**Product**
Reversing contactor: an electrically operated switch that runs a three-phase motor forwards or backwards.

**Who needs it**
Builders of control cabinets for hoists, gates and conveyors. Today they wire two contactors together themselves, which takes time, and a mistake can short two phases.

**What it must do**
- Switch a 4 kW motor: 400 V, 50 Hz, 10 A, duty AC-3, for 500,000 operations.
- Work from push buttons on a 220 V, 50 Hz control supply, and still close at 85% of it.
- Never connect both directions together. Two independent safeguards, one of which works without electricity. With one direction closed, the other's main contacts stay at least 1 mm open.
- Hold itself in after the button is released.
- Leave two normally open and one normally closed signal contact free for each direction.
- Arrive with the reversing links fitted.

**Fitting and wiring**
- Snaps on a top-hat rail, IEC 60715 TH35. A screwdriver releases it, with less than 20 N at any one pull.
- Screw terminals for 1 to 2.5 mm² wire that withstand a 50 N pull.
- Every terminal can be tightened with a straight screwdriver on the mounted unit.

**Limits**
- 105 mm along the rail, 90 mm across it including the links, and 120 mm out from the base.
- 0.8 kg.

**Environment and safety**
- Closed cabinet, up to 40 °C, sometimes humid.
- IEC 60947: 6 kV impulse, flame-retardant insulation, IP20.
- Fuses, overload relay and isolator are supplied by the cabinet builder.

**Business**
- 50,000 a year.
- Factory cost of €15 or less, links included.

## Design

**Two switches that must never meet**

The brief asks for two three-pole switches, one straight and one with two phases exchanged. The dangerous case is both closed at once, so I settle the space for the interlock first. Each side needs three poles and a holding contact, so four lanes. At 10 mm pitch with side walls that makes a tower 43 mm wide. Two towers 50 mm apart leave a 7 mm slot between them for a mechanical interlock, and the whole is 93 mm along the rail.

The magnet could stand beside the contacts or under them. Beside them, a 44 mm core and a 60 mm double terminal row take 104 mm across the rail, over the 90 mm allowed, so it goes underneath. The signal contacts could sit at the sides, but a four-contact block is 30 mm thick even on edge, and two would bring the width to 153 mm. They go on top, as blocks that follow the moving carriers. With them the unit stands 108.4 mm high.

**Splitting the case**

A level seam gives a base and two housings: three large mouldings, with the magnets' blows and the springs pulling at the joint. An upright seam gives a front and a rear shell, each running from foot to head, so those forces stay within each shell. It also lets me lay both drives in from the side. The €15 aim favours two large mouldings over three, and I take the upright seam. Two sprung steel clips and one 2.9 mm tapping screw hold the shells together. The shells are PA6-GF30 V0 with main walls of 2 to 3 mm and 0.5° draft, injection moulded with side cores for the terminal pockets.

**Contacts, then springs, then magnet**

A single-break pole needs a flexible lead and one large gap. A bridge that breaks in two places needs no lead and shares the arc over two 3 mm gaps in a closed chamber. I choose the bridge. The carrier travels 4.5 mm, so 1.5 mm remains after touch for pressure and wear; a pair of tips has 1.6 mm of silver-nickel to lose.

The main bridge is brass, 4.6 by 1.2 mm. Its weakest section is beside the 1.85 mm hole: 10 A / (2.75 × 1.2 mm²) = 3.0 A/mm². Each main spring has a rate of about 0.40 N/mm and is squeezed 5.4 mm when closed, which gives 2.1 N a bridge.

These springs set the magnet's task. Two return springs at 0.28 N/mm, squeezed 6.2 mm, push with 3.5 N at rest, and the two normally closed signal contacts take 1.3 N off that. At first touch the load is 5.1 N from the return springs, 6.2 N from four main springs and 1.3 N from two signal springs: 12.6 N. Fully closed it is about 16.4 N.

A DC magnet would run quietly but needs a rectifier and a way to cut its holding current. The cost aim rules that out, so I use an AC magnet of laminated steel with copper shading rings. With 4,800 turns the peak flux is 220 / (4.44 × 50 × 4,800) = 0.21 mWb, or 1.4 T in the 12 × 13 mm centre leg, of which about 95% is steel. The core's centre leg is ground 0.15 mm short, so that remanence can't hold the armature.

At 85% voltage and hot I estimate a mean pull of 14.1 N at first touch and, once closed, 23 N at the weakest moment of each cycle. The first margin is thin and needs testing.

The carriers are PBT-GF30. Nylon swells in humid air and would eat into the 0.25 mm running fit.

**Two safeguards**

The mechanical one is an anchor-shaped rocker in the 7 mm slot. The carrier that goes down pushes its fluke aside by about 6°, since the fluke's end must retreat 1.25 mm at 11.4 mm below the pivot. The other fluke then stands under the other carrier. If both pull together equally, both land on the flukes after about 1 mm of travel and jam; if one pulls harder, it may pass, but the other is then barred.

The electrical one is a normally closed contact in each block that feeds the opposite coil. It opens at 1.5 mm of travel, or 1.75 mm with the coupling's play, while the main contacts close at 3.0 mm. Each block has two normally open and two normally closed contacts, so two and one stay free. The fourth lane of each tower is the holding contact.

**Terminals, rail and blocks**

A contact strip is pushed into grooves from outside, and its M3 screw then reaches down behind a plastic sill. With a 2.5 mm² wire clamped, the screw still overlaps the sill by 2 mm, so a 50 N pull bears on 3 × 2 mm of it at about 8 MPa. That needs no extra fastener. Guards snap over each row.

A fixed hook takes one edge of the rail and two sprung latches take the other. At 0.8 kg, with the centre of mass 55 mm out from the rail and the latches uppermost, the weight pries with 7.8 × 55 / 35 = 12 N, or 6 N a latch. The 15° catch turns that into 1.6 N of opening push, against 6 N of spring.

A block is set down over dovetail rails, slid back 6 mm and latched, without tools.

**Making and assembling**

At 50,000 units there are 1.6 million fixed contacts and 800,000 bridges a year, which suits progressive dies. Main and signal strips share one pad and thread and differ only in the tongue. Tips are pressed, sintered and welded on. Core and armature are stamped from 0.5 mm sheet, riveted and ground on the poles. Springs are coiled from stainless wire, and the remaining plastic pieces are moulded. I buy the clamp screws with captive washers, the case screw, the rivets and the coil tape.

Assembly starts with the rear shell lying open. In go the two drives, each built up as core, pad, wound bobbin, return springs and loaded carrier, and then the rocker. The front shell, with its latches, closes the case; clips and screw follow. Contacts, screws and guards go in from outside. The power links are tightened before the blocks cover their screws. The blocks go on last and take the two interlock wires.

**Checking against the brief**

*Size and mass.* Met: 93 mm of 105 along the rail, 108.4 mm of 120 out, 66.4 mm across the case and about 80 mm of 90 over the links. The mass is 0.66 kg of 0.8.

*Rail.* The force is met on paper: each latch needs 10 N at full travel, before friction, against 20 N. The latches don't stay open, so freeing both with one screwdriver is to be tested. One driver holds back only one of them, so before release each must get a notch that keeps it open; the model has none yet.

*Interlock.* With one side closed and all play taken up, I estimate the other's main contacts stay 2.1 mm open. With both driven together I estimate 1.2 mm. Both are to be tested.

*Signal and holding contacts, links.* Met; the installer wires the push buttons to the holding contacts.

*Screwdriver access.* Missed. The blocks overhang the main screws, so a straight driver reaches them only after a block is unlatched and lifted off. The coil screws need a slim, slightly slanted driver, and the motor links cover one of them. I did this to keep the unit narrow, but the brief asks for access to every terminal. Before release the main screws must move outward past the blocks, and the coil screws sideways from under the main terminals' wires, until a straight driver reaches each one. The links must run clear of them all, within the 90 mm across the rail and the 105 mm along it. None of this is in the model yet: it still has the main screws under the blocks, and the coil screws and links in their present places.

*Flame resistance.* Met for the mouldings, which are all of V0 grades. The coil tape and the wires' insulation are to be confirmed.

*Finger protection.* Met by size: the largest opening over a live terminal is 6 mm, against a 12 mm finger.

*To be tested.* Closing at 85% voltage, AC-3 duty and life, temperature rise at 40 °C (I estimate 3.5 W of loss), the 6 kV impulse, the clamping of 1 and 2.5 mm² wire, and the 50 N pull at every kind of terminal. The tightest clearance between phases is an estimated 5.5 mm. IEC 60947-1 lists the same 5.5 mm for 6 kV, so it has to be worked out again with tolerances.

*Humidity.* Not shown. The creepage paths at 400 V are still to be worked out, and the core and armature, bare steel in the model, need protection against rust.

*Cost.* Not costed. Two shells, the AC magnet, push-in contacts and the shared strip pad serve it.

Two limits go in the instructions: an upright rail needs end stops, and the coil circuit needs its own fuse. The model has neither the end stops nor the fuse.

design.py (build123d, millimetres) builds the pieces and their assembly, and ends with product, the parts list, where each made piece names the folder of its shop programs. Its other words: bodies: what moves as one, the first standing still; joins: how the copies of a body hold; joints: a tree, each at 0 in the pose drawn; flexible: thin and springy; stops: copies that meet at the end of a range; followers: pushed along until they touch; springs: their two ends; order: each copy with the way it comes from, and how far; show: about six seconds of the product at work; pushed: stays until it is moved on; limbs: a latch, tab or flap that bends as part of its piece; yearly: how many are made in a year; spec: the ratings, loads, sizes and flows of such a product; tools: tool points with their payload; harnesses: wires and cables with their ends, holds and runs, cut to length. Part 1 of 2:

FILE: design.py
"""Reversing contactor, 10 A, 400 V: two magnets and contact sets between two shells, and two auxiliary blocks."""
from math import cos, radians, sin, tan

from build123d import *


# A size ending in _D is a depth from the seam between the shells, one in _Z a height over the floor.
DRAFT, WALL = 0.5, 2
PLAY, MOUTH_PLAY, SEAT, GRIP = 0.25, 0.35, 0.05, 0.08  # running fit, the same at a drafted pocket's mouth, seat, press fit
SIDES, LANES, BARRIERS = (-25, 25), (-15, -5, 5, 15), (-10, 0, 10)
NO_LANES, NC_LANES, MIDDLE, FACES = LANES[::3], LANES[1:3], (0,), (0, 180)

# Foot, for a top-hat rail IEC 60715 TH35
WIDTH, FOOT_D, REAR_FOOT_D, FOOT_Z, FOOT_R = 93, 31.5, 30, 11, 3
RAIL_W, RAIL_Z, LIP_Z, HOOK_D, HOOK_REACH = 35.3, 4.8, 3.2, 16, 2
RECESS_D = RAIL_W - HOOK_D
HOOK_RISE, WEDGE_Z = 0.35, (3.3, 3.9)  # slopes of the hook and of the latches' catches
CHANNEL_X, CHANNEL_W, CHANNEL_Z, SLOT_W, SLOT_Z = 16, 5.3, 8, 5.2, (7.5, 11.2)
LATCH_W, LATCH_Z, WING_W, WING_Z, EYE_W, EYE_D = 12.7, (0.8, 7.6), 19.5, (4.7, 5.8), 9, (27, 29.7)
NAIL_RIB_W, NAIL_RIB_Z, NAIL_RIB_H = 5, (4, 5.4), 0.4
LATCH_TRAVEL, LUG_W, LUG_D, LATCH_SPRING_Z = 2.5, 6, 2, 9.2

# Towers
TOWER_W, TOWER_D, HEAD_Z, NOTCH_Z, NOTCH_D = 43, 19.5, 75.5, 72, 5
NOSE_W, NOSE_D, BAND_Z, BAND_D, RIB_W, RIB_D = 19, 26, (20.5, 30.5, 33), 29.3, 2.4, 28.8
DECK_Z, FIN_D, FIN_BEVEL, FIN_SLOPE, DIMPLE, DIMPLE_DEPTH, DIMPLE_Z = 47, 30, 4, 5, 4.5, 0.2, 15.5
ROOM_W, ROOM_D, WELL_W, WELL_D, WELL_Z, CEILING_Z, STAY_X, STAY_D = 39, 16.5, 16.6, 22.6, 51.3, 52.5, 8.9, 6
WEB_D, WEB_Z, DOWEL, DOWEL_Z = 4, 64.5, 3, 16
CASE_SCREW, CASE_SCREW_L, CASE_PILOT, SPIGOT, BOSS_D = 2.9, 9.5, 2.4, 6, 6.5
DOVETAIL_X, DOVETAIL_W, DOVETAIL_H, DOVETAIL_D, DOVETAIL_ANGLE = 14.5, 6, 2.4, 9, 60
CLIP_Z, CLIP_W, CLIP_T, CLIP_R, CLIP_LEG, CLIP_LIP, CLIP_HOOK, CLIP_FLARE = 21.7, 10, 0.4, 2.4, 1.6, 1.2, 110, 60
CLIP_FREE = 14  # each hook is bent so many degrees further than it sits, and presses the shells together with about 20 N
CLIP_X = WIDTH / 2 - CLIP_T - PLAY

# Terminal rows; heights count from the top of the contact strip
SCREW_D, STRIP_Z, REACH, LANE_W, SILL_H, POCKET_H, FIN_H, CHEEK_H = 20, 60, 4.3, 7.7, 3.4, 7.8, 10.2, 8.8
HEAD_D, DECK_D = SCREW_D - REACH, SCREW_D + REACH
STRIP_T, PAD_W, PAD_L, TONGUE_W, CORNER_R, COLLAR_H = 1.6, 8.7, 7.8, 4.6, 0.8, 1.4
THREAD, PITCH, SCREW_L, COIL_SCREW_L, SCREW_HEAD, SCREW_HEAD_H = 3, 0.5, 8, 6, 5.6, 2.4
NECK, NECK_L, WASHER_W, WASHER_T, WASHER_HOLE, WASHER_LIP, WASHER_SLOPE = 2.5, 1.2, 6.8, 0.8, 2.8, 0.5, 32
GUARD_W, GUARD_T, FINGER_T, FINGER_H, DRIVER_HOLE, PROBE_HOLE, PROBE_OFFSET = 37.4, 1, 1.4, 5.3, 5.2, 3.4, 2.6
WIRE_X, MOUTH_W, MOUTH_H, TAB, TAB_H = 2.25, 3.1, (-0.8, 3.2), 0.65, (6, 7.4)
BARB, BARB_L = 0.5, 2
GUARD_H = FIN_H - 2 * SEAT

# Magnet
STROKE, GAP = 4.5, 3
WIPE = STROKE - GAP
CORE_L, CORE_T, YOKE, CENTRE_LEG, OUTER_LEG, POLE_Z, CENTRE_GAP, RIVET = 44, 13, 6, 12, 6, 29.5, 0.15, 2
CUSHION, SQUEEZE, STACK_PLAY, POLE_RIVET = (CORE_T, CORE_L - WALL, 2), 0.6, 0.5, 5.5
RING_W, RING_L, RING_BAR, RING_T, RING_SINK, STAKE_W, STAKE = 15.9, 6, 1.2, 1.5, 2.3, 6, 0.4
RING_EYE = (CORE_T + STACK_PLAY, RING_L - 2 * RING_BAR - GRIP)
RING_Y = CORE_L / 2 + RING_BAR - RING_L / 2
CORE_Z, CARRIER_Z = FOOT_Z + CUSHION[2] - SQUEEZE, CEILING_Z - WALL
CORE_H, ARMATURE_H, LEG_Y = POLE_Z - CORE_Z, CARRIER_Z - POLE_Z - STROKE, (CORE_L - OUTER_LEG) / 2
AMPS, HERTZ, COIL_VOLTS, COIL_AMPS, COIL_TURNS, COIL_WIRE = 10, 50, 220, 0.038, 4800, 0.118  # 1.39 T; 0.136 over grade 1 enamel
KEY_W, KEY_T, KEY_HEAD, KEY_SLIT, SADDLE_T, SADDLE_D = 4, 0.8, 1, 1.4, 1.3, 5
SADDLE_W = CORE_T + STACK_PLAY + 2 * SADDLE_T

# Bobbin and coil terminals
BOBBIN_Z = CORE_Z + YOKE
FLANGE_T, FLANGE_W, FLANGE_L, TUBE_T, COIL_BUILD, TAPE_T, LEAD_SLOT, LEAD_D = 1.4, 32.4, 31.2, 1.2, 7.2, 0.3, 1.2, 4.5
EAR_X, EAR_W, EAR_Z, SHORT_EAR_D, LONG_EAR_D = 14.5, 9, (34.7, 43.5), 20.3, 30.6
COIL_SCREW_D, COIL_STRIP_Z, COIL_PAD, TAG_W, TAG_L, TAG_SEAT = 27, 40.3, 6.9, 3.6, 12.5, 5
BOX_W, BOX_Z, BOX_D, BOX_WALL, LEDGE_Z, LEDGE_D, BOX_HOLE, BOX_MOUTH = 12, (32.4, 46.6), 32.4, 1.2, 37, 33.2, 6, 2.7
TUBE_W, TUBE_L, COIL_H = CORE_T + PLAY + 2 * TUBE_T, CENTRE_LEG + 2 * TUBE_T, EAR_Z[0] - BOBBIN_Z - FLANGE_T
EAR_WALL_D = COIL_SCREW_D - COIL_PAD / 2 - CORNER_R
TAG_SLOTS = (COIL_STRIP_Z - STRIP_T, COIL_STRIP_Z), (EAR_Z[0] + FLANGE_T, COIL_STRIP_Z - STRIP_T - FLANGE_T)  # seat and coring

# Moving contacts
FRAME_W, FRAME_D, FRAME_T, PLATE_D, POST = 7, 3, 1, 1, 1.6
CARRIER_W, GUIDES_W, BASE_W, BASE_D, SHOE_H, KEY_WAY = LANES[-1] - LANES[0] + FRAME_W, 40.2, ROOM_W - 2 * PLAY, 7, 8, (6.5, 1.6)
MAIN_TIP, MAIN_TIP_H, MAIN_TIP_D, MAIN_BRIDGE_T = 4, 0.8, 8, 1.2
AUX_TIP, AUX_TIP_H, AUX_TIP_D, AUX_BRIDGE_T = 3, 0.6, 6, 0.8
TEE_NECK, TEE_W, TEE_Z, CLAW_W, CLAW_D, LEAD_IN, RETURN_X = 5.4, 9.4, (77.2, 79), 13, 2.2, 0.6, 13
ROCKER_ARM, ROCKER_NOSE, ROCKER_STEM, ROCKER_HUB, ROCKER_H, ROCKER_T, PIVOT, ROCKER_Z = 7, 1.2, 3.4, 2.7, 13, 4, 3, 52.5
ROCKER_SLOPE, ROCKER_SWING, ROCKER_WINDOW_Z = 15, 7.5, (38.5, 44)
# wire, outside diameter, active coils, free length, fitted length
RETURN_SPRING = (0.45, 5.5, 10, 20.6, CARRIER_Z - EAR_Z[0] - FLANGE_T)
MAIN_SPRING = (0.3, 3.4, 6, 10.1, 6.2)
AUX_SPRING = (0.22, 3, 5, 7.8, 4.4)
LATCH_SPRING = (0.45, 3, 14, 17, 13)
MAIN_BRIDGE_Z = STRIP_Z + 2 * MAIN_TIP_H + GAP

# Auxiliary block
BLOCK_Z, BLOCK_TOP_Z, BLOCK_W, PANEL_D, BLOCK_FIN_D, BLOCK_FIN_Z, BLOCK_FIN_R = HEAD_Z, 105.7, 41.8, 5.3, 24.5, 80.5, 1.2
AUX_SCREW_D, AUX_STRIP_Z, AUX_LANE_W, BLOCK_CHEEK_D, BLOCK_EDGE_R = 14.7, 93.5, 7.2, 23, 0.4
BLOCK_DECK_Z, ARCH_W, TOE_W, TOE_Z = 83, 18, 9.5, 73.2
CHAMBER_W, CHAMBER_D, DIVIDER, DIVIDER_D, ARCH_Z, FLOOR_Z = 39, 8.8, 1.2, 6, 79.4, 81
LID_T, RIDGE_D, RIDGE_H, RIDGE_W, BUTTON_W, BUTTON_Z, HORN_W, HORN_H = 1.4, 4.3, 0.6, 40.6, 17.6, 107.5, 3, 2.7
LID_Z = BLOCK_TOP_Z - LID_T
LID_LEG_W, LID_LEG_T, LID_LEG_H, SLEEVE_W, SLEEVE_H, SLIDER_W = 3, 1, 6.5, 20.6, LID_T + HORN_H, 38.1
CATCH_X, CATCH_W, CATCH_T, CATCH_ARM, CATCH_BACK, CATCH_ROOT_X, CATCH_TAB = 6.4, 4.4, 3, 2.4, 1.3, -12, 1.5
CATCH_D, CATCH_ARM_Z, CATCH_LIFT, KEEPER_H, CORING_Z = 10.5, 78.9, 4.5, 1.1, 84.3
CATCH_BACK_Z = CORING_Z - SEAT - CATCH_BACK
NO_BRIDGE_Z = AUX_STRIP_Z + 2 * AUX_TIP_H + GAP
NC_BRIDGE_Z = AUX_STRIP_Z - STRIP_T - 2 * AUX_TIP_H
AUX_WALL_D = AUX_SCREW_D - REACH
AUX_SLOT_Z = (AUX_STRIP_Z - STRIP_T - AUX_TIP_H - PLAY, AUX_STRIP_Z + AUX_TIP_H + PLAY)
LID_WINDOW_Z = (LID_Z - LID_LEG_H - WALL, LID_Z - LID_LEG_H + 4 * SEAT)

# Strips: pad's width and length, tongue's width and reach. Bridges: width, length, thickness, hole
MAIN_CONTACT = (PAD_W, PAD_L, TONGUE_W, SCREW_D - MAIN_TIP_D + MAIN_TIP / 2 + 2 * PLAY)
AUX_CONTACT = (PAD_W, PAD_L, TONGUE_W, AUX_SCREW_D - AUX_TIP_D + AUX_TIP / 2 + 2 * PLAY)
COIL_TERMINAL = (COIL_PAD, COIL_PAD, TAG_W, TAG_L)
MAIN_BRIDGE = (TONGUE_W, 2 * MAIN_TIP_D + MAIN_TIP + 1, MAIN_BRIDGE_T, POST + PLAY)
AUX_BRIDGE = (TONGUE_W, 2 * AUX_TIP_D + AUX_TIP + 1, AUX_BRIDGE_T, POST + PLAY)

CUT = Mode.SUBTRACT
ON_FLOOR = (Align.CENTER, Align.CENTER, Align.MIN)


def pair(x):
    return -x, x


def twice(xs):
    """The same places in both towers."""
    return [side + x for side in SIDES for x in xs]


def drafted_pad(width, height, length, angle):
    with BuildPart() as pad:
        with BuildSketch():
            Rectangle(width, height)
        extrude(amount=length)
        if angle:
            draft(pad.faces().filter_by(Axis.Z, reverse=True), Plane.XY, angle)
    return pad.part


def along_y(xs, width, heights, depths, mode=Mode.ADD, angle=DRAFT, zero=0):
    """A drafted pad or pocket at each x, extruded from the first depth to the second."""
    with Locations(*[(x, -depths[0], sum(heights) / 2 - zero) for x in xs]):
        add(drafted_pad(width, heights[1] - heights[0], abs(depths[1] - depths[0]), angle),
            rotation=(90 if depths[1] > depths[0] else -90, 0, 0), mode=mode)


def along_z(xs, width, depths, heights, mode=Mode.ADD, angle=DRAFT, zero=0):
    """A drafted pad or pocket at each x, extruded from the first height to the second."""
    with Locations(*[(x, -sum(depths) / 2, heights[0] - zero) for x in xs]):
        add(drafted_pad(width, depths[1] - depths[0], abs(heights[1] - heights[0]), angle),
            rotation=(0 if heights[1] > heights[0] else 180, 0, 0), mode=mode)


def along_x(xs, width, corners, mode=Mode.ADD):
    """Sketches a side profile of (depth, height) corners at each x, and extrudes it both ways."""
    with BuildSketch(*[Plane.YZ.offset(x) for x in xs]) as outline:
        Polygon(*[(-d, z) for d, z in corners], align=None)
    extrude(outline.sketch, width / 2, both=True, mode=mode)


def dovetails(xs, z, depths, grow=0, mode=Mode.ADD):
    """The rails that a block slides on, or their grooves."""
    with BuildSketch(Plane.XZ.offset(depths[0])) as outline:
        with Locations(*[(x, z + DOVETAIL_H) for x in xs]):
            Trapezoid(DOVETAIL_W, DOVETAIL_H + PLAY, DOVETAIL_ANGLE, rotation=180, align=(Align.CENTER, Align.MIN))
        if grow:
            offset(amount=grow, kind=Kind.INTERSECTION)
    extrude(outline.sketch, depths[1] - depths[0], taper=0 if grow else DRAFT, mode=mode)


def cut_terminal_row(towers, screw_d, strip_z, fin_d, low_z, lane_w, edge_r=0):
    """Four lanes between barriers, with grooves for the contact strips and the guard's tabs, and notches for its barbs."""
    lanes, wall_d, top = [t + x for t in towers for x in LANES], screw_d - REACH, strip_z + FIN_H
    along_y(lanes, lane_w, (low_z - 1, top + 1), (fin_d, screw_d + REACH), CUT)
    along_y(lanes, lane_w, (strip_z - SILL_H, top + 1), (fin_d, wall_d), CUT)
    if edge_r:
        fillet([e for e in edges() if e.center().Y < -screw_d - REACH - 1 and e.length > FIN_H], edge_r)
    along_y(lanes, PAD_W + PLAY, (strip_z - STRIP_T - 2 * SEAT, strip_z + 2 * SEAT), (fin_d, screw_d + WALL), CUT)
    along_y(lanes, PAD_W - GRIP, (strip_z - STRIP_T, strip_z), (fin_d, wall_d), CUT, 0)
    along_y([t + x for t in towers for x in pair(GUARD_W / 2)], 2 * TAB + PLAY, TAB_H, (fin_d, screw_d + REACH), CUT, 0, -strip_z)
    along_z([t + x for t in towers for x in BARRIERS], 2 * WALL, (wall_d, wall_d + BARB_L + PLAY), (top, top - 2 * BARB), CUT, 0)
    # each screw's end stands behind a sill, so that a pull on the wire can't draw the strip out
    along_z(lanes, THREAD + WALL, (screw_d - THREAD, screw_d + THREAD / 2 + PLAY), (strip_z - STRIP_T, strip_z - POCKET_H), CUT)


def shell_hollow(front):
    """All that is open toward the seam."""
    with BuildPart() as hollow:
        # slots for M4 screws; they also let air in
        along_y(twice(pair(CHANNEL_X))[:3 if front else 4], SLOT_W, SLOT_Z, (0, (FOOT_D if front else REAR_FOOT_D) - WALL))
        fillet([e for e in hollow.edges().group_by(Axis.Y)[0] if e.length < SLOT_Z[1] - SLOT_Z[0]], WALL)
        # magnet rooms
        along_y(SIDES, ROOM_W, (FOOT_Z, CEILING_Z), (0, ROOM_D))
        along_y(twice(pair((ROOM_W + NOSE_W - WALL) / 4)), (ROOM_W - NOSE_W + WALL) / 2, (CHANNEL_Z, DECK_Z), (0, ROOM_D))
        along_y(SIDES, WELL_W, (FOOT_Z, WELL_Z), (0, WELL_D))
        along_y(SIDES, WELL_W, (BAND_Z[0] + WALL, BAND_Z[1] - 1), (0, BAND_D - WALL))
        along_y(SIDES, ROOM_W, (DECK_Z + WALL, WELL_Z), (0, WELL_D))
        # windows for the bobbins' ears
        along_y(twice([-EAR_X]), EAR_W + PLAY, (EAR_Z[0] - 2 * SEAT, EAR_Z[1] + PLAY), (ROOM_D, TOWER_D), angle=0)
        along_y(twice([EAR_X]), EAR_W + 4 * PLAY + 2 * SEAT, (EAR_Z[0] - PLAY - SEAT, BOX_Z[1] - BOX_WALL), (0, LONG_EAR_D + PLAY))
        # arc chambers and the carriers' guides
        along_y(twice(LANES), LANE_W, (CEILING_Z + WALL, HEAD_Z - WALL), (0, HEAD_D - WALL))
        along_y(twice(LANES), TONGUE_W + PLAY, (STRIP_Z - STRIP_T, STRIP_Z + 1), (HEAD_D - WALL, HEAD_D), angle=0)
        along_y(SIDES, LANES[-1] - LANES[0] + LANE_W, (DECK_Z, HEAD_Z), (0, PLATE_D + PLAY))
        along_y(twice(LANES), LANE_W, (NOTCH_Z, TEE_Z[1]), (0, FRAME_D + PLAY))
        along_y(SIDES, GUIDES_W, (HEAD_Z - WALL, TEE_Z[1]), (0, FRAME_D + PLAY))
        along_y(twice(pair(GUIDES_W / 2 + PLAY - WALL)), 2 * WALL, (NOTCH_Z - WALL - STROKE - 1, TEE_Z[1]), (0, FRAME_D + PLAY))
        along_y(twice(pair(TOWER_W / 2)), 2 * WALL, (NOTCH_Z, TEE_Z[1]), (0, NOTCH_D))
        # interlock room, pivot bearing and dowel holes
        along_y(MIDDLE, 2 * ROCKER_ARM, ROCKER_WINDOW_Z, (0, ROCKER_T / 2 + PLAY))
        along_y(MIDDLE, 2 * SIDES[1] - TOWER_W, (BAND_Z[0], ROCKER_Z + ROCKER_HUB + MOUTH_PLAY), (0, ROCKER_T / 2 + PLAY))
        with BuildSketch(Plane.XZ):
            with Locations((0, ROCKER_Z)):
                Circle((PIVOT + PLAY) / 2)
            with Locations((0, STRIP_Z)):
                Circle((CASE_SCREW + MOUTH_PLAY if front else CASE_PILOT) / 2)
            if front:
                with Locations((0, DOWEL_Z)):
                    Circle(DOWEL / 2)
        extrude(amount=WEB_D if front else BOSS_D, both=True)
        if front:  # seat of the spigot round the case screw, and lead-ins for the damping pads
            with Locations((0, 0, STRIP_Z)):
                Cylinder(SPIGOT / 2, WALL, rotation=(90, 0, 0), align=ON_FLOOR)
            along_x(SIDES, WELL_W + 1, [(0, FOOT_Z + PLAY), (0, FOOT_Z - 1), (2 * WALL, FOOT_Z + PLAY)])
        # rail recess, IEC 60715 TH35
        along_y(MIDDLE, WIDTH + 2, (-1, RAIL_Z), (0, RECESS_D if front else HOOK_D - HOOK_REACH))
        if front:  # ways of the latches, their lugs and their springs
            along_y(SIDES, LATCH_W + 4 * PLAY, (-1, CHANNEL_Z), (0, FOOT_D))
            along_y(SIDES, WING_W + 4 * PLAY, (WING_Z[0] - 1.5 * PLAY, WING_Z[1] + 1.5 * PLAY), (0, FOOT_D))
            along_y(SIDES, LUG_W + 2 * PLAY, (RAIL_Z, FOOT_Z + 1), (0, LUG_D + LATCH_TRAVEL))
            along_y(SIDES, LATCH_SPRING[1] + 2 * PLAY, (RAIL_Z, FOOT_Z + 1), (0, LUG_D + LATCH_SPRING[4]))
        else:  # slot behind the fixed hook
            along_x(MIDDLE, WIDTH + 2, [(0, RAIL_Z), (0, LIP_Z), (HOOK_D - HOOK_REACH, LIP_Z), (HOOK_D, LIP_Z + HOOK_RISE),
                                        (HOOK_D, RAIL_Z - HOOK_D * tan(radians(DRAFT)))])
            along_y(SIDES, LATCH_W, (RAIL_Z + FLANGE_T, FOOT_Z - WALL), (0, HOOK_D))
    return hollow.part


def clip_line():
    """Corners of the clip's inner face, from the middle of its back to one end."""
    hook, flare = radians(CLIP_HOOK - 90), radians(CLIP_FLARE - CLIP_HOOK + 90)
    corner, dent = CLIP_R * tan(radians(CLIP_HOOK / 2)), (CLIP_R + CLIP_T) * tan(radians(CLIP_FLARE / 2))
    heel = Vector(0, CLIP_R + CLIP_T - corner - TOWER_D)
    valley = heel + Vector(cos(hook), sin(hook)) * (corner + CLIP_LEG + dent)
    return Vector(0, 0), heel, valley, valley + Vector(cos(flare), -sin(flare)) * (dent + CLIP_LIP)


def shell(front):
    """One half of the case of both contactors; two clips hold the halves together, and a screw ties the terminal decks."""
    foot_d, top = FOOT_D if front else REAR_FOOT_D, STRIP_Z + FIN_H
    with BuildPart() as body:
        # towers with their terminal decks
        along_y(SIDES, TOWER_W, (CHANNEL_Z, HEAD_Z), (0, HEAD_D))
        along_y(SIDES, TOWER_W, (CHANNEL_Z, CEILING_Z), (0, TOWER_D))
        along_y(SIDES, TOWER_W, (DECK_Z, STRIP_Z + CHEEK_H), (0, FIN_D))
        along_y(SIDES, LANES[-1] - LANES[0], (DECK_Z, top), (0, FIN_D))
        along_x(MIDDLE, WIDTH, [(DECK_D, DECK_Z), (FIN_D, DECK_Z), (FIN_D, DECK_Z + FIN_BEVEL)], CUT)
        along_x(MIDDLE, WIDTH, [(FIN_D - FIN_BEVEL, top), (FIN_D, top), (FIN_D, top - FIN_SLOPE), (FIN_D - 1, top - FIN_SLOPE / 2)], CUT)
        cut_terminal_row(SIDES, SCREW_D, STRIP_Z, FIN_D, DECK_Z, LANE_W)
        # noses over the magnets, with band and rib
        along_y(SIDES, NOSE_W, (CHANNEL_Z, CEILING_Z), (0, DECK_D))
        along_y(SIDES, NOSE_W, (CHANNEL_Z, BAND_Z[1]), (0, NOSE_D))
        along_y(SIDES, NOSE_W, BAND_Z[::2], (0, BAND_D))
        along_x(SIDES, NOSE_W, [(DECK_D, BAND_Z[2]), (BAND_D, BAND_Z[2]), (BAND_D, BAND_Z[1])], CUT)
        along_y(SIDES, RIB_W, (BAND_Z[0] + WALL, CEILING_Z), (0, RIB_D))
        with Locations(*[(x, -BAND_D, sum(BAND_Z[:2]) / 2) for x in SIDES], *[(x, -TOWER_D, DIMPLE_Z) for x in twice([-CHANNEL_X])]):
            Cylinder(DIMPLE / 2, 2 * DIMPLE_DEPTH, rotation=(90, 0, 0), mode=CUT)
        # boxes round the coil terminals
        box_x = twice([(TOWER_W - BOX_W) / 2])
        along_y(twice([TOWER_W / 4]), TOWER_W / 2, (BOX_Z[0], CEILING_Z), (0, DECK_D))
        along_y(box_x, BOX_W, BOX_Z, (0, BOX_D))
        along_y(box_x, BOX_W, (BOX_Z[0], LEDGE_Z), (0, LEDGE_D))
        along_y(twice([EAR_X - WIRE_X, EAR_X + WIRE_X]), BOX_MOUTH, MOUTH_H, (BOX_D, COIL_SCREW_D), CUT, zero=-COIL_STRIP_Z)
        with Locations(*[(x, -COIL_SCREW_D, EAR_Z[1]) for x in twice([EAR_X])]):
            Cylinder(BOX_HOLE / 2, STRIP_Z - EAR_Z[1], align=ON_FLOOR, mode=CUT)
        # foot
        along_y(MIDDLE, WIDTH, (0, FOOT_Z), (0, foot_d))
        corners = [e for e in body.edges() if abs(e.center().Y + foot_d) < 0.01 and e.center().Z < FOOT_Z]
        fillet(ShapeList(corners).sort_by(Axis.X)[0 if front else -1], FOOT_R)
        channel_d = (foot_d, RECESS_D if front else HOOK_D + WALL)
        along_y(twice(pair(CHANNEL_X)), CHANNEL_W, (-1, CHANNEL_Z), channel_d, CUT)
        along_y(MIDDLE, 2 * SIDES[1] - TOWER_W, (-1, CHANNEL_Z), (foot_d, WEB_D), CUT)
        if front:
            along_y(SIDES, WING_W + 2 * PLAY, (LATCH_Z[1], FOOT_Z + 1), (FOOT_D, NOSE_D), CUT)
        else:
            along_y(SIDES, NOSE_W + WALL, (-1, CHANNEL_Z), channel_d, CUT)
        # seats of the clips
        seam, heel, valley, end = clip_line()
        heel += (TOWER_D * tan(radians(DRAFT)), 0)
        with BuildSketch(Plane.XY.offset(CLIP_Z - PLAY)) as seats:
            with Locations((-CLIP_X, 0)):
                Polygon(seam, (-WALL, 0), (-WALL, -DECK_D), (end.X + WALL, -DECK_D), (end.X + WALL, valley.Y), valley, heel, align=None)
            fillet(seats.vertices().sort_by_distance((heel.X - CLIP_X, heel.Y, 0))[0], CLIP_R)
            mirror(about=Plane.YZ)
        extrude(amount=CLIP_W + 2 * PLAY, dir=(0, 0, 1), mode=CUT)
        # web between the towers, and rails for the blocks
        along_y(MIDDLE, 2 * SIDES[1] - ROOM_W, (CHANNEL_Z, WEB_Z), (0, WEB_D))
        dovetails(twice(pair(DOVETAIL_X)), HEAD_Z, (FRAME_D + PLAY, DOVETAIL_D if front else HEAD_D))
        if not front:  # dowel, and the case screw's boss with its spigot
            along_y(MIDDLE, 2 * SIDES[1] - ROOM_W, pair(SPIGOT / 2 + PLAY), (0, BOSS_D), zero=-STRIP_Z)
            with BuildSketch(Plane.ZX):
                for d, z in (DOWEL, DOWEL_Z), (SPIGOT, STRIP_Z):
                    with Locations((z, 0)):
                        Circle(d / 2 - 2 * SEAT)
            extrude(amount=WALL)
            chamfer(body.edges().group_by(Axis.Y)[-1], MOUTH_PLAY)
        add(shell_hollow(front), mode=CUT)
        # stays that hold the bobbins down on cores and pads
        stay_z = EAR_Z[0] + FLANGE_T
        along_y(twice(pair(STAY_X)), FLANGE_T, (stay_z, EAR_Z[1]), (ROOM_D, STAY_D))
        chamfer([body.edges().sort_by_distance((x, -STAY_D, stay_z))[0] for x in twice(pair(STAY_X))], LEAD_IN)
        if not front:  # keepers for the blocks' latches
            along_y(twice([-CATCH_X]), CATCH_W, (HEAD_Z - PLAY, HEAD_Z + KEEPER_H), (FRAME_D + PLAY, CATCH_D - SEAT))
    return body.part


def make_front_shell():
    return shell(front=True)


def make_rear_shell():
    return shell(front=False)


def make_housing_clip():
    with BuildPart() as clip:
        with BuildSketch():
            with BuildLine() as face:
                Polyline(*clip_line())
                for corner, radius in zip(clip_line()[1:3], (CLIP_R, CLIP_R + CLIP_T)):
                    fillet(face.vertices().sort_by_distance(corner)[0], radius)
                offset(amount=CLIP_T, side=Side.RIGHT)
            make_face()
        extrude(amount=CLIP_W, dir=(0, 0, 1))
        mirror(about=Plane.XZ)
    return clip.part


def make_rail_latch():
    low, high = LATCH_Z
    heel, nose = RECESS_D + PLAY, RECESS_D - HOOK_REACH
    with BuildPart() as latch:
        along_z(MIDDLE, LATCH_W, (0, FOOT_D), (WING_Z[0], high))
        along_z(MIDDLE, LATCH_W, (heel, FOOT_D), (WING_Z[0], low))
        along_z(MIDDLE, EYE_W - PLAY, (nose, FOOT_D), (WING_Z[0], low))
        along_z(MIDDLE, WING_W, (heel, FOOT_D), WING_Z)
        along_x(MIDDLE, WING_W, [(0, RAIL_Z + PLAY), (heel, RAIL_Z + PLAY), (heel, WEDGE_Z[1]), (nose, WEDGE_Z[0]),
                                 (nose, WEDGE_Z[0] - 2 * PLAY), (RECESS_D, low), (0, low)], CUT)  # catch that wedges the TH35 lip, with lead-in
        along_z(MIDDLE, NAIL_RIB_W, (EYE_D[1], FOOT_D + NAIL_RIB_H), NAIL_RIB_Z, angle=0)
        along_z(MIDDLE, EYE_W, EYE_D, (high, low), CUT)
        along_z(MIDDLE, EYE_W, (nose - PLAY, heel), (high, RAIL_Z), CUT, 0)
        along_z(MIDDLE, EYE_W, (heel + WALL, EYE_D[0] - WALL), (low, high - WALL), CUT)
        along_z(MIDDLE, LUG_W, (SEAT, LUG_D), (high, FOOT_Z - 3 * PLAY))
    return latch.part


def rivet_places(height):
    return [(y, z) for y in pair(LEG_Y) for z in (YOKE / 2, height - POLE_RIVET)]


def e_stack(height):
    """A laminated E, legs up, with rivet holes in its corners and behind its outer poles."""
    window = (CORE_L - CENTRE_LEG) / 2 - OUTER_LEG
    with BuildPart() as stack:
        with BuildSketch(Plane.YZ):
            Rectangle(CORE_L, height, align=(Align.CENTER, Align.MIN))
            with Locations(*[(y, YOKE) for y in pair((CENTRE_LEG + window) / 2)]):
                Rectangle(window, height, align=(Align.CENTER, Align.MIN), mode=CUT)
            with Locations(*rivet_places(height)):
                Circle(RIVET / 2 + SEAT, mode=CUT)
        extrude(amount=CORE_T / 2, both=True)
    return stack.part


def make_core():
    """The centre leg is ground short, so that remanence can't hold the armature."""
    with BuildPart() as core:
        add(e_stack(CORE_H))
        with Locations((0, 0, CORE_H - CENTRE_GAP)):
            Box(CORE_T, CENTRE_LEG, CENTRE_GAP, align=ON_FLOOR, mode=CUT)
        with Locations(*[(0, y, CORE_H - RING_SINK) for y in pair(RING_Y - (RING_L - RING_BAR) / 2)]):
            Box(CORE_T, RING_BAR, RING_SINK, align=ON_FLOOR, mode=CUT)
        with Locations(*[(0, y, CORE_H - RING_SINK) for y in pair(CORE_L / 2)]):
            Box(CORE_T, 2 * STAKE, RING_T, align=ON_FLOOR, mode=CUT)
    return core.part


def make_armature():
    with BuildPart() as armature:
        add(e_stack(ARMATURE_H))
        with Locations((0, 0, YOKE / 2)):
            Box(CORE_T, KEY_W + PLAY, KEY_T + 2 * SEAT, mode=CUT)
    return armature.part


def make_rivet():
    with BuildPart() as rivet:
        with BuildSketch(Plane.XZ):
            with BuildLine():
                Polyline((0.875 * RIVET, 0), (RIVET / 2, 0), (RIVET / 2, -CORE_T / 2), (0, -CORE_T / 2), (0, 0.6 * RIVET))
                TangentArc((0, 0.6 * RIVET), (0.875 * RIVET, 0), tangent=(1, 0))
            make_face()
        revolve()
        mirror(about=Plane.XY.offset(-CORE_T / 2))
    return rivet.part


def ring_blank():
    with BuildPart() as ring:
        with BuildSketch():
            RectangleRounded(RING_W, RING_L, CORNER_R)
            Rectangle(*RING_EYE, mode=CUT)
        extrude(amount=RING_T)
    return ring.part


def make_shading_ring():
    """Its outer bar is staked into a notch of the core."""
    with BuildPart() as ring:
        add(ring_blank())
        for y, mode in (RING_EYE[1] / 2, Mode.ADD), (RING_L / 2, CUT):
            with BuildSketch(Pos(0, y)):
                Trapezoid(STAKE_W, STAKE, 30, rotation=180, align=(Align.CENTER, Align.MIN))
            extrude(amount=RING_T, mode=mode)
    return ring.part


def make_damping_pad():
    with BuildPart() as pad:
        Box(*CUSHION, align=ON_FLOOR)
    return pad.part


def make_bobbin():
    low, high = EAR_Z[0] - BOBBIN_Z, EAR_Z[1] - BOBBIN_Z
    strip = (COIL_STRIP_Z - STRIP_T - BOBBIN_Z, COIL_STRIP_Z - BOBBIN_Z)
    root, thinning = FLANGE_L / 2 - 2 * WALL, FLANGE_L / 2 * tan(radians(DRAFT))
    with BuildPart() as bobbin:
        along_y(MIDDLE, TUBE_W, (FLANGE_T / 2, low + FLANGE_T / 2), (0, TUBE_L / 2))
        fillet(bobbin.edges().group_by(Axis.Y)[0].sort_by(Axis.X)[::3], CORNER_R)
        along_x(MIDDLE, FLANGE_W, [(0, 0), (FLANGE_L / 2, 0), (FLANGE_L / 2, FLANGE_T - thinning), (0, FLANGE_T)])
        along_x(MIDDLE, FLANGE_W, [(0, low), (FLANGE_L / 2, low + thinning), (FLANGE_L / 2, low + FLANGE_T), (0, low + FLANGE_T)])
        # a short ear that lies in a window, and a long one that carries the terminal
        for x, end, hollow_end in (-EAR_X, SHORT_EAR_D, SHORT_EAR_D - FLANGE_T), (EAR_X, LONG_EAR_D, EAR_WALL_D - TAG_SEAT):
            along_z([x], EAR_W, (root, end), (low + thinning, high))
            along_z([x], EAR_W - 2 * FLANGE_T, (root - 1, hollow_end), (high, low + FLANGE_T), CUT)
        along_z([EAR_X], COIL_PAD + 4 * SEAT, (EAR_WALL_D - SEAT, BOX_D), (high, strip[0]), CUT)
        # the tag's long seat takes the screw's torque, and a floor ties the ear's sides together
        along_z([EAR_X], EAR_W - 2 * FLANGE_T - PLAY, (root - 1, COIL_SCREW_D), (high, strip[1] + FLANGE_T), CUT)
        for heights in TAG_SLOTS:
            along_y([EAR_X], TAG_W - GRIP, heights, (COIL_SCREW_D, EAR_WALL_D - TAG_SEAT - PLAY), CUT, 0, BOBBIN_Z)
        along_z([EAR_X], THREAD + WALL, (COIL_SCREW_D - THREAD, BOX_D), (high, low + FLANGE_T), CUT)
        along_z([EAR_X], THREAD + 1, [COIL_SCREW_D + d for d in pair((THREAD + 1) / 2)], (high, low), CUT)
        # slot that takes a lead past the winding's layers
        along_z([(TUBE_W + FLANGE_W) / 4], (FLANGE_W - TUBE_W) / 2, [LEAD_D + d for d in pair(LEAD_SLOT / 2)], (high, low), CUT, 0)
        with Locations((RETURN_X, 0, low + FLANGE_T)):
            Cylinder(RETURN_SPRING[1] / 2 - RETURN_SPRING[0] - PLAY, WALL, align=ON_FLOOR)
        add(bobbin.part, rotation=(0, 0, 180))
        along_z(MIDDLE, CORE_T + STACK_PLAY + MOUTH_PLAY, pair(CENTRE_LEG / 2 + MOUTH_PLAY), (low + FLANGE_T, 0), CUT)
    return bobbin.part


def coil_layers(inner, outer):
    """A ring round the bobbin's tube, between two distances from it."""
    with BuildPart() as layers:
        with BuildSketch():
            for build, mode in (outer, Mode.ADD), (inner, CUT):
                RectangleRounded(TUBE_W + 2 * build, TUBE_L + 2 * build, build + CORNER_R, mode=mode)
        extrude(amount=COIL_H)
    return layers.part


def make_winding():
    return coil_layers(0, COIL_BUILD)


def make_coil_tape():
    """Turns of polyester film over the winding"""
    return coil_layers(COIL_BUILD, COIL_BUILD + TAPE_T)


def terminal_strip(pad_w, pad_l, tongue_w, length):
    """A pad with a tapped collar under it and a tongue toward +y; its top is z = 0."""
    with BuildPart() as strip:
        with BuildSketch() as outline:
            RectangleRounded(pad_w, pad_l, CORNER_R)
            Rectangle(tongue_w, length, align=(Align.CENTER, Align.MIN))
            fillet(outline.vertices().filter_by_position(Axis.X, -tongue_w / 2 - SEAT, tongue_w / 2 + SEAT), CORNER_R)
        extrude(amount=-STRIP_T)
        with BuildSketch():
            Circle((THREAD + STRIP_T) / 2)
        extrude(amount=-STRIP_T - COLLAR_H)
        Hole(THREAD / 2)
    return strip.part


def make_main_contact():
    return terminal_strip(*MAIN_CONTACT)


def make_aux_contact():
    return terminal_strip(*AUX_CONTACT)


def make_coil_terminal():
    return terminal_strip(*COIL_TERMINAL)


def pierced_plate(width, length, thickness, hole):
    with BuildPart() as plate:
        with BuildSketch():
            RectangleRounded(width, length, CORNER_R)
            Circle(hole / 2, mode=CUT)
        extrude(amount=thickness)
    return plate.part


def make_main_bridge():
    return pierced_plate(*MAIN_BRIDGE)


def make_aux_bridge():
    return pierced_plate(*AUX_BRIDGE)


def make_clamp_washer():
    """Captive on its screw's neck, so that it rises with it; its turned-down edges keep the wire in. Its ribs are left off"""
    with BuildPart() as washer:
        with BuildSketch(Plane.XZ):
            with Locations((0, WASHER_T - WASHER_LIP)):
                Trapezoid(WASHER_W, WASHER_LIP, WASHER_SLOPE, align=(Align.CENTER, Align.MIN))
            with Locations((0, -WASHER_LIP)):
                Rectangle(WASHER_W, WASHER_T, align=(Align.CENTER, Align.MIN))
                Trapezoid(WASHER_W, WASHER_LIP, WASHER_SLOPE, align=(Align.CENTER, Align.MIN), mode=CUT)
        extrude(amount=WASHER_W / 2, both=True)
        Hole(WASHER_HOLE / 2)
    return washer.part


def make_main_tip():
    with BuildPart() as tip:
        Cylinder(MAIN_TIP / 2, MAIN_TIP_H, align=ON_FLOOR)
        chamfer(tip.edges().sort_by(Axis.Z)[-1], PLAY)
    return tip.part


def make_aux_tip():
    with BuildPart() as tip:
        Cylinder(AUX_TIP / 2, AUX_TIP_H, align=ON_FLOOR)
        chamfer(tip.edges().sort_by(Axis.Z)[-1], PLAY)
    return tip.part


def pan_screw(thread, length, neck_l=0):
    with BuildPart() as screw:
        Cylinder(SCREW_HEAD / 2, SCREW_HEAD_H, align=ON_FLOOR)
        fillet(screw.edges().sort_by(Axis.Z)[-1], SCREW_HEAD_H / 2)
        for turn in 0, 90:  # cross recess
            with BuildSketch(Plane.XZ.rotated((0, 0, turn))):
                with Locations((0, SCREW_HEAD_H)):
                    Trapezoid(THREAD, 1.6, 60, rotation=180, align=(Align.CENTER, Align.MIN))
            extrude(amount=0.35, both=True, mode=CUT)
        with Locations((0, 0, -length)):
            Cylinder(NECK / 2, length, align=ON_FLOOR)
            Cylinder(thread / 2, length - neck_l, align=ON_FLOOR)
    return screw.part


def make_terminal_screw():
    return pan_screw(THREAD, SCREW_L, NECK_L)


def make_coil_screw():
    return pan_screw(THREAD, COIL_SCREW_L, NECK_L)


def make_case_screw():
    return pan_screw(CASE_SCREW, CASE_SCREW_L)


def coil_spring(wire, outer, coils, free, fitted):
    with BuildPart() as spring:
        Cylinder(outer / 2, fitted, align=ON_FLOOR)
        Hole(outer / 2 - wire)
    return spring.part


def make_return_spring():
    return coil_spring(*RETURN_SPRING)


def make_main_spring():
    return coil_spring(*MAIN_SPRING)


def make_aux_spring():
    return coil_spring(*AUX_SPRING)


def make_latch_spring():
    return coil_spring(*LATCH_SPRING)


def bridge_windows(lanes, sill, lintel, bridge_t, spring):
    """A frame in each lane. A post stands through the bridge into its spring, which goes solid before the bridge can leave it;
    a peg fills the spring's other end. Between the two the shut spring just passes."""
    wire, outer, coils = spring[:3]
    (low, high), peg = sorted((sill, lintel)), bridge_t - MOUTH_PLAY
    post = high - low - peg - (coils + 3) * wire - 3 * SEAT  # the spring's closed ends are not ground
    along_y(lanes, FRAME_W, (low - FRAME_T, high + FRAME_T), (0, FRAME_D))
    along_y(lanes, TONGUE_W + PLAY, (low, high), (0, FRAME_D), CUT, 0)
    for root, d, length in (sill, POST, post), (lintel, outer - 2 * wire - PLAY, peg):
        with Locations(*[(x, 0, min(root, high - length)) for x in lanes]):
            Cylinder(d / 2, length, align=ON_FLOOR)


def make_carrier():
    """Carries the armature and four bridges."""
    sill = MAIN_BRIDGE_Z - CARRIER_Z
    lintel, top = sill + MAIN_BRIDGE_T + MAIN_SPRING[4], HEAD_Z - 2 * PLAY - CARRIER_Z
    groove = LANES[1] - LANES[0] - FRAME_W
    with BuildPart() as carrier:
        along_y(MIDDLE, BASE_W, (0, WALL), (0, BASE_D))
        along_y(pair((SADDLE_W - SADDLE_T) / 2), SADDLE_T, (-YOKE, WALL / 2), (0, SADDLE_D))
        # shoes that run on the room's walls and work the interlock, and the upper guides
        along_y(pair((BASE_W - WALL) / 2), WALL, (-SHOE_H, WALL / 2), (0, BASE_D))
        along_y(pair((GUIDES_W - WALL) / 2), WALL, (NOTCH_Z - WALL - CARRIER_Z, top), (0, FRAME_D))
        # only this web crosses the barriers between the poles, which stand in the grooves between the frames
        along_y(MIDDLE, CARRIER_W, (0, top), (0, PLATE_D))
        along_y(LANES, FRAME_W, (lintel, top), (0, FRAME_D))
        bridge_windows(LANES, sill, lintel, MAIN_BRIDGE_T, MAIN_SPRING)
        # T-head, astride the middle barrier
        along_y(MIDDLE, TEE_NECK - 1, (NOTCH_Z + 1, TEE_Z[1]), (0, PLATE_D), zero=CARRIER_Z)
        for width, heights in (TEE_NECK, (NOTCH_Z + 1, TEE_Z[1])), (TEE_W, TEE_Z):
            along_y(pair((width + groove) / 4), (width - groove) / 2, heights, (0, FRAME_D), zero=CARRIER_Z)
        chamfer([carrier.edges().sort_by_distance((x, -FRAME_D, TEE_Z[1] - CARRIER_Z))[0] for x in pair((TEE_W + groove) / 4)], LEAD_IN)
        mirror(about=Plane.XZ)
        with Locations(*[(x, 0, -WALL) for x in pair(RETURN_X)]):
            Cylinder(RETURN_SPRING[1] / 2 - RETURN_SPRING[0] - PLAY, WALL + 1, align=ON_FLOOR)
        with Locations((0, 0, -YOKE / 2)):
            Box(SADDLE_W, KEY_W + PLAY, KEY_T + PLAY, mode=CUT)
            with GridLocations(BASE_W - WALL, 0, 2, 1):  # the retainer's way in
                Box(2 * WALL, *KEY_WAY, mode=CUT)
    return carrier.part


def key_outline():
    """A head, and two prongs whose barbs spring out behind the carrier's far cheek."""
    x, y = KEY_W / 2, (SADDLE_W + PLAY) / 2
    half = [(KEY_SLIT / 2, y - KEY_HEAD), (KEY_SLIT / 2, -y - KEY_HEAD), (x - PLAY, -y - KEY_HEAD), (x + BARB, -y - PLAY), (x + BARB, -y),
            (x, -y), (x, y), (x + KEY_HEAD, y), (x + KEY_HEAD, y + KEY_HEAD)]
    return half + [(-x, y) for x, y in reversed(half)]


def make_armature_retainer():
    with BuildPart() as key:
        with BuildSketch():
            Polygon(*key_outline(), align=None)
        extrude(amount=KEY_T / 2, both=True)
    return key.part


def make_interlock_rocker():
    """An anchor that hangs between the carriers. The shoe of one swings it aside and holds it there, with its other fluke
    under the other carrier's shoe; driven together, both stop after a third of the contact gap"""
    swing, slope = radians(ROCKER_SWING), tan(radians(ROCKER_SLOPE))
    shoe_x, shoe_z = SIDES[1] - BASE_W / 2, CARRIER_Z - SHOE_H - ROCKER_Z
    ridge = shoe_z * cos(swing) - shoe_x * sin(swing) + slope * (shoe_x * cos(swing) + shoe_z * sin(swing))
    tip = ridge - slope * ROCKER_ARM
    with BuildPart() as rocker:
        with BuildSketch(Plane.XZ):
            Polygon((0, ridge), (-ROCKER_ARM, tip), (PLAY - ROCKER_ARM, tip - ROCKER_NOSE), (0, -ROCKER_H),
                    (ROCKER_ARM - PLAY, tip - ROCKER_NOSE), (ROCKER_ARM, tip), align=None)
            Rectangle(ROCKER_STEM, -tip, align=(Align.CENTER, Align.MAX))
            Circle(ROCKER_HUB)
        extrude(amount=ROCKER_T / 2, both=True)
        Cylinder(PIVOT / 2, 2 * WEB_D, rotation=(90, 0, 0))
    return rocker.part


def block_chamber():
    """All that is open toward the block's top plate."""
    with BuildPart() as chamber:
        inner_w = LANES[1] - LANES[0] - DIVIDER
        outer_w = CHAMBER_W / 2 - BARRIERS[-1] - DIVIDER / 2
        along_z(NC_LANES, inner_w, pair(CHAMBER_D), (BLOCK_TOP_Z, FLOOR_Z), zero=BLOCK_Z)
        along_z(pair((CHAMBER_W - outer_w) / 2), outer_w, pair(CHAMBER_D), (BLOCK_TOP_Z, FLOOR_Z), zero=BLOCK_Z)
        along_z(MIDDLE, CHAMBER_W, pair(PLATE_D + MOUTH_PLAY), (BLOCK_TOP_Z, FLOOR_Z), zero=BLOCK_Z)
        along_z(MIDDLE, CHAMBER_W, pair(FRAME_D + LEAD_IN), (BLOCK_TOP_Z, LID_Z - STROKE - WALL), zero=BLOCK_Z)
        along_z(MIDDLE, CHAMBER_W, pair(RIDGE_D + PLAY), (BLOCK_TOP_Z, LID_Z - SLEEVE_H - PLAY), zero=BLOCK_Z)
        along_z(MIDDLE, CHAMBER_W, pair(DIVIDER_D), (BLOCK_TOP_Z, LID_Z), zero=BLOCK_Z)
        along_z(MIDDLE, RIDGE_W + PLAY, pair(RIDGE_D + PLAY / 2), (BLOCK_TOP_Z, LID_Z), zero=BLOCK_Z)
    return chamber.part


def block_coring():
    """Pockets under the terminal rows, the rear one for the latch, the slider's way through the floor,
    and the gaps in the grooves by which the block is set down over the rails"""
    with BuildPart() as coring:
        along_z(MIDDLE, CARRIER_W, (AUX_WALL_D, HEAD_D - WALL), (BLOCK_Z, CORING_Z), zero=BLOCK_Z)
        mirror(about=Plane.XZ)
        along_z(MIDDLE, ARCH_W + 2 * PLAY, pair(FRAME_D + LEAD_IN), (BLOCK_Z, FLOOR_Z), zero=BLOCK_Z)
        for depths in pair(FRAME_D + PLAY), (-HEAD_D - 1, -DOVETAIL_D):
            along_z(pair(DOVETAIL_X), DOVETAIL_W + 1, depths, (0, DOVETAIL_H + 2 * SEAT))
    return coring.part


def make_block_body():
    with BuildPart() as body:
        for width, height, depth in (BLOCK_W, CHEEK_H, BLOCK_CHEEK_D), (LANES[-1] - LANES[0], FIN_H, BLOCK_FIN_D):
            along_y(MIDDLE, width, (BLOCK_FIN_Z, AUX_STRIP_Z + height), (0, depth), zero=BLOCK_Z)
            fillet(body.edges().group_by(Axis.Y)[0].sort_by(Axis.Z)[-1], BLOCK_FIN_R)
        cut_terminal_row(MIDDLE, AUX_SCREW_D, AUX_STRIP_Z - BLOCK_Z, BLOCK_FIN_D, 0, AUX_LANE_W, BLOCK_EDGE_R)
        along_y(LANES, AUX_LANE_W, (BLOCK_Z, BLOCK_DECK_Z), (BLOCK_FIN_D, HEAD_D), CUT, zero=BLOCK_Z)
        along_y(MIDDLE, BLOCK_W, (BLOCK_Z, BLOCK_DECK_Z), (0, HEAD_D), zero=BLOCK_Z)
        along_y(MIDDLE, BLOCK_W, (BLOCK_Z, BLOCK_TOP_Z), (0, AUX_WALL_D), zero=BLOCK_Z)
        along_y(MIDDLE, TOWER_W, (BLOCK_Z, BLOCK_TOP_Z), (0, PANEL_D), zero=BLOCK_Z)
        along_y(MIDDLE, ARCH_W, (TOE_Z, ARCH_Z), (HEAD_D, 0), CUT, zero=BLOCK_Z)
        # slots for the contacts, and windows for the top plate's legs
        along_y(LANES, TONGUE_W + PLAY, AUX_SLOT_Z, (AUX_WALL_D, DIVIDER_D), CUT, 0, BLOCK_Z)
        along_y(NC_LANES, LID_LEG_W + 2 * PLAY, LID_WINDOW_Z, (AUX_WALL_D, DIVIDER_D), CUT, 0, BLOCK_Z)
        mirror(about=Plane.XZ)
        add(block_chamber(), mode=CUT)
        add(block_coring(), mode=CUT)
        dovetails(pair(DOVETAIL_X), 0, pair(HEAD_D), 2 * SEAT, CUT)
        # window for the latch's barb
        along_y(NC_LANES[:1], BARB_L + 4 * PLAY, (CATCH_BACK_Z - 3 * SEAT, CORING_Z), (-BLOCK_FIN_D, -AUX_WALL_D - 1), CUT, zero=BLOCK_Z)
        # toes that stop against the tower's head
        along_y(pair((ARCH_W + TOE_W) / 2 + PLAY), TOE_W, (TOE_Z, BLOCK_DECK_Z + 1), (HEAD_D, HEAD_D + WALL), zero=BLOCK_Z)
        soles = body.edges().filter_by_position(Axis.Z, TOE_Z - BLOCK_Z - 1, -1).sort_by(Axis.X)
        fillet([soles[0], soles[-1]], BLOCK_FIN_R)
    return body.part


def make_block_slider():
    no_sill, nc_seat = NO_BRIDGE_Z - BLOCK_Z, NC_BRIDGE_Z - BLOCK_Z
    room = AUX_BRIDGE_T + AUX_SPRING[4]
    with BuildPart() as slider:
        # the bar that shows the position, and tests the contactor when pressed; it never leaves the top plate's sleeve
        along_y(MIDDLE, BUTTON_W, (LID_Z - FRAME_T, BUTTON_Z), (0, FRAME_D), zero=BLOCK_Z)
        fillet(slider.edges().group_by(Axis.Y)[0].sort_by(Axis.Z)[-1], LEAD_IN)
        along_y(MIDDLE, BUTTON_W - 2 * WALL, (LID_Z, BLOCK_TOP_Z), (FRAME_D, PLATE_D), CUT, zero=BLOCK_Z)
        # the web, whose ends run on the chamber's walls
        along_y(MIDDLE, SLIDER_W, (FLOOR_Z + STROKE + 1, LID_Z - SLEEVE_H - 2 * PLAY), (0, PLATE_D), zero=BLOCK_Z)
        along_y(MIDDLE, BUTTON_W, (NO_BRIDGE_Z, LID_Z), (0, PLATE_D), zero=BLOCK_Z)
        along_y(MIDDLE, CLAW_W, (TEE_Z[1], NC_BRIDGE_Z), (0, PLATE_D), zero=BLOCK_Z)
        bridge_windows(NO_LANES, no_sill, no_sill + room, AUX_BRIDGE_T, AUX_SPRING)
        bridge_windows(NC_LANES, nc_seat + WIPE, nc_seat - room, AUX_BRIDGE_T, AUX_SPRING)
        # claw round the carrier's T-head; it follows that into the tower with 1 mm to spare on each side
        jaw = (CLAW_W - TEE_NECK) / 2 - MOUTH_PLAY
        along_y(pair((CLAW_W - jaw) / 2), jaw, (BLOCK_Z + PLAY, FLOOR_Z - 2 * PLAY), (0, CLAW_D), zero=BLOCK_Z)
        along_y(MIDDLE, TEE_W + 2 * MOUTH_PLAY, (TEE_Z[0] - PLAY, TEE_Z[1]), (0, FRAME_D), CUT, 0, BLOCK_Z)
        mirror(about=Plane.XZ)
    return slider.part

def make_top_plate():
    edge, lean = CHAMBER_D - 3 * SEAT, LID_LEG_H * tan(radians(DRAFT))
    with BuildPart() as plate:
        along_z(MIDDLE, CHAMBER_W - PLAY, pair(edge), (0, LID_T))
        along_z(pair((RIDGE_W + BUTTON_W) / 4), (RIDGE_W - BUTTON_W) / 2, pair(RIDGE_D), (0, LID_T + RIDGE_H))
        along_z(pair((BUTTON_W + HORN_W) / 2 + PLAY), HORN_W, pair(RIDGE_D), (0, LID_T + HORN_H))
        along_z(MIDDLE, SLEEVE_W, pair(RIDGE_D), (0, -SLEEVE_H))  # guides the bar over its whole stroke
        for mouth in LID_T + HORN_H, -SLEEVE_H:
            along_z(MIDDLE, BUTTON_W + 3 * PLAY, pair(FRAME_D + PLAY), (mouth, 0), CUT)
        along_z(BARRIERS, DIVIDER + PLAY, (DIVIDER_D - PLAY / 2, AUX_WALL_D), (LID_T, 0), CUT)
        # snap legs
        along_x(NC_LANES, LID_LEG_W, [(edge, 0), (edge + lean, -LID_LEG_H), (CHAMBER_D + BARB, -LID_LEG_H), (CHAMBER_D + BARB, -LID_LEG_H - PLAY),
                                      (edge, -LID_LEG_H - LID_T), (edge - LID_LEG_T + 2 * lean, -LID_LEG_H - LID_T), (edge - LID_LEG_T, 0)])
        split(bisect_by=Plane.XZ)
        mirror(about=Plane.XZ)
    return plate.part


def make_block_latch():
    """A springy arm in the block's rear pocket; its tooth drops behind the keeper"""
    root_w, arm_z, tab = CARRIER_W / 2 - PLAY + CATCH_ROOT_X, CATCH_ARM_Z, HEAD_D + CATCH_TAB - CATCH_D
    low, high = CATCH_BACK_Z - BLOCK_Z, CATCH_BACK_Z + CATCH_BACK - BLOCK_Z
    back_l, barb = NC_LANES[0] + BARB_L - CATCH_ROOT_X, CATCH_T + BARB + PLAY
    with BuildPart() as latch:
        along_y([CATCH_ROOT_X - root_w / 2], root_w, (DOVETAIL_H, high), (0, -CATCH_T))  # stands on the tower's rail
        along_y([(CATCH_ROOT_X + CATCH_X) / 2], CATCH_X - CATCH_ROOT_X + 1, (arm_z, arm_z + CATCH_ARM), (0, -CATCH_T), zero=BLOCK_Z)
        # the tooth bears on the pocket's wall; its tab is lifted to let go, and is the lead-in
        along_y([CATCH_X + CATCH_W / 4], 1.5 * CATCH_W, (BLOCK_Z + 2 * SEAT, arm_z + CATCH_ARM), (0, -CATCH_T), zero=BLOCK_Z)
        along_y([CATCH_X], CATCH_W, (2 * SEAT, 2 * KEEPER_H), (0, -tab))
        along_x([CATCH_X], 3 * CATCH_W, [(0, 0), (-tab, 0), (-tab, KEEPER_H + PLAY)], CUT)
        # the back bears on the pocket's roof; its barb keeps the latch in a loose block
        along_y([CATCH_ROOT_X + back_l / 2], back_l + 1, (low, high), (CATCH_BACK - CATCH_T, -CATCH_T), angle=0)
        along_x(NC_LANES[:1], BARB_L, [(-CATCH_T, low), (-barb, low), (-barb, low + PLAY), (-CATCH_T, high)])
    return latch.part
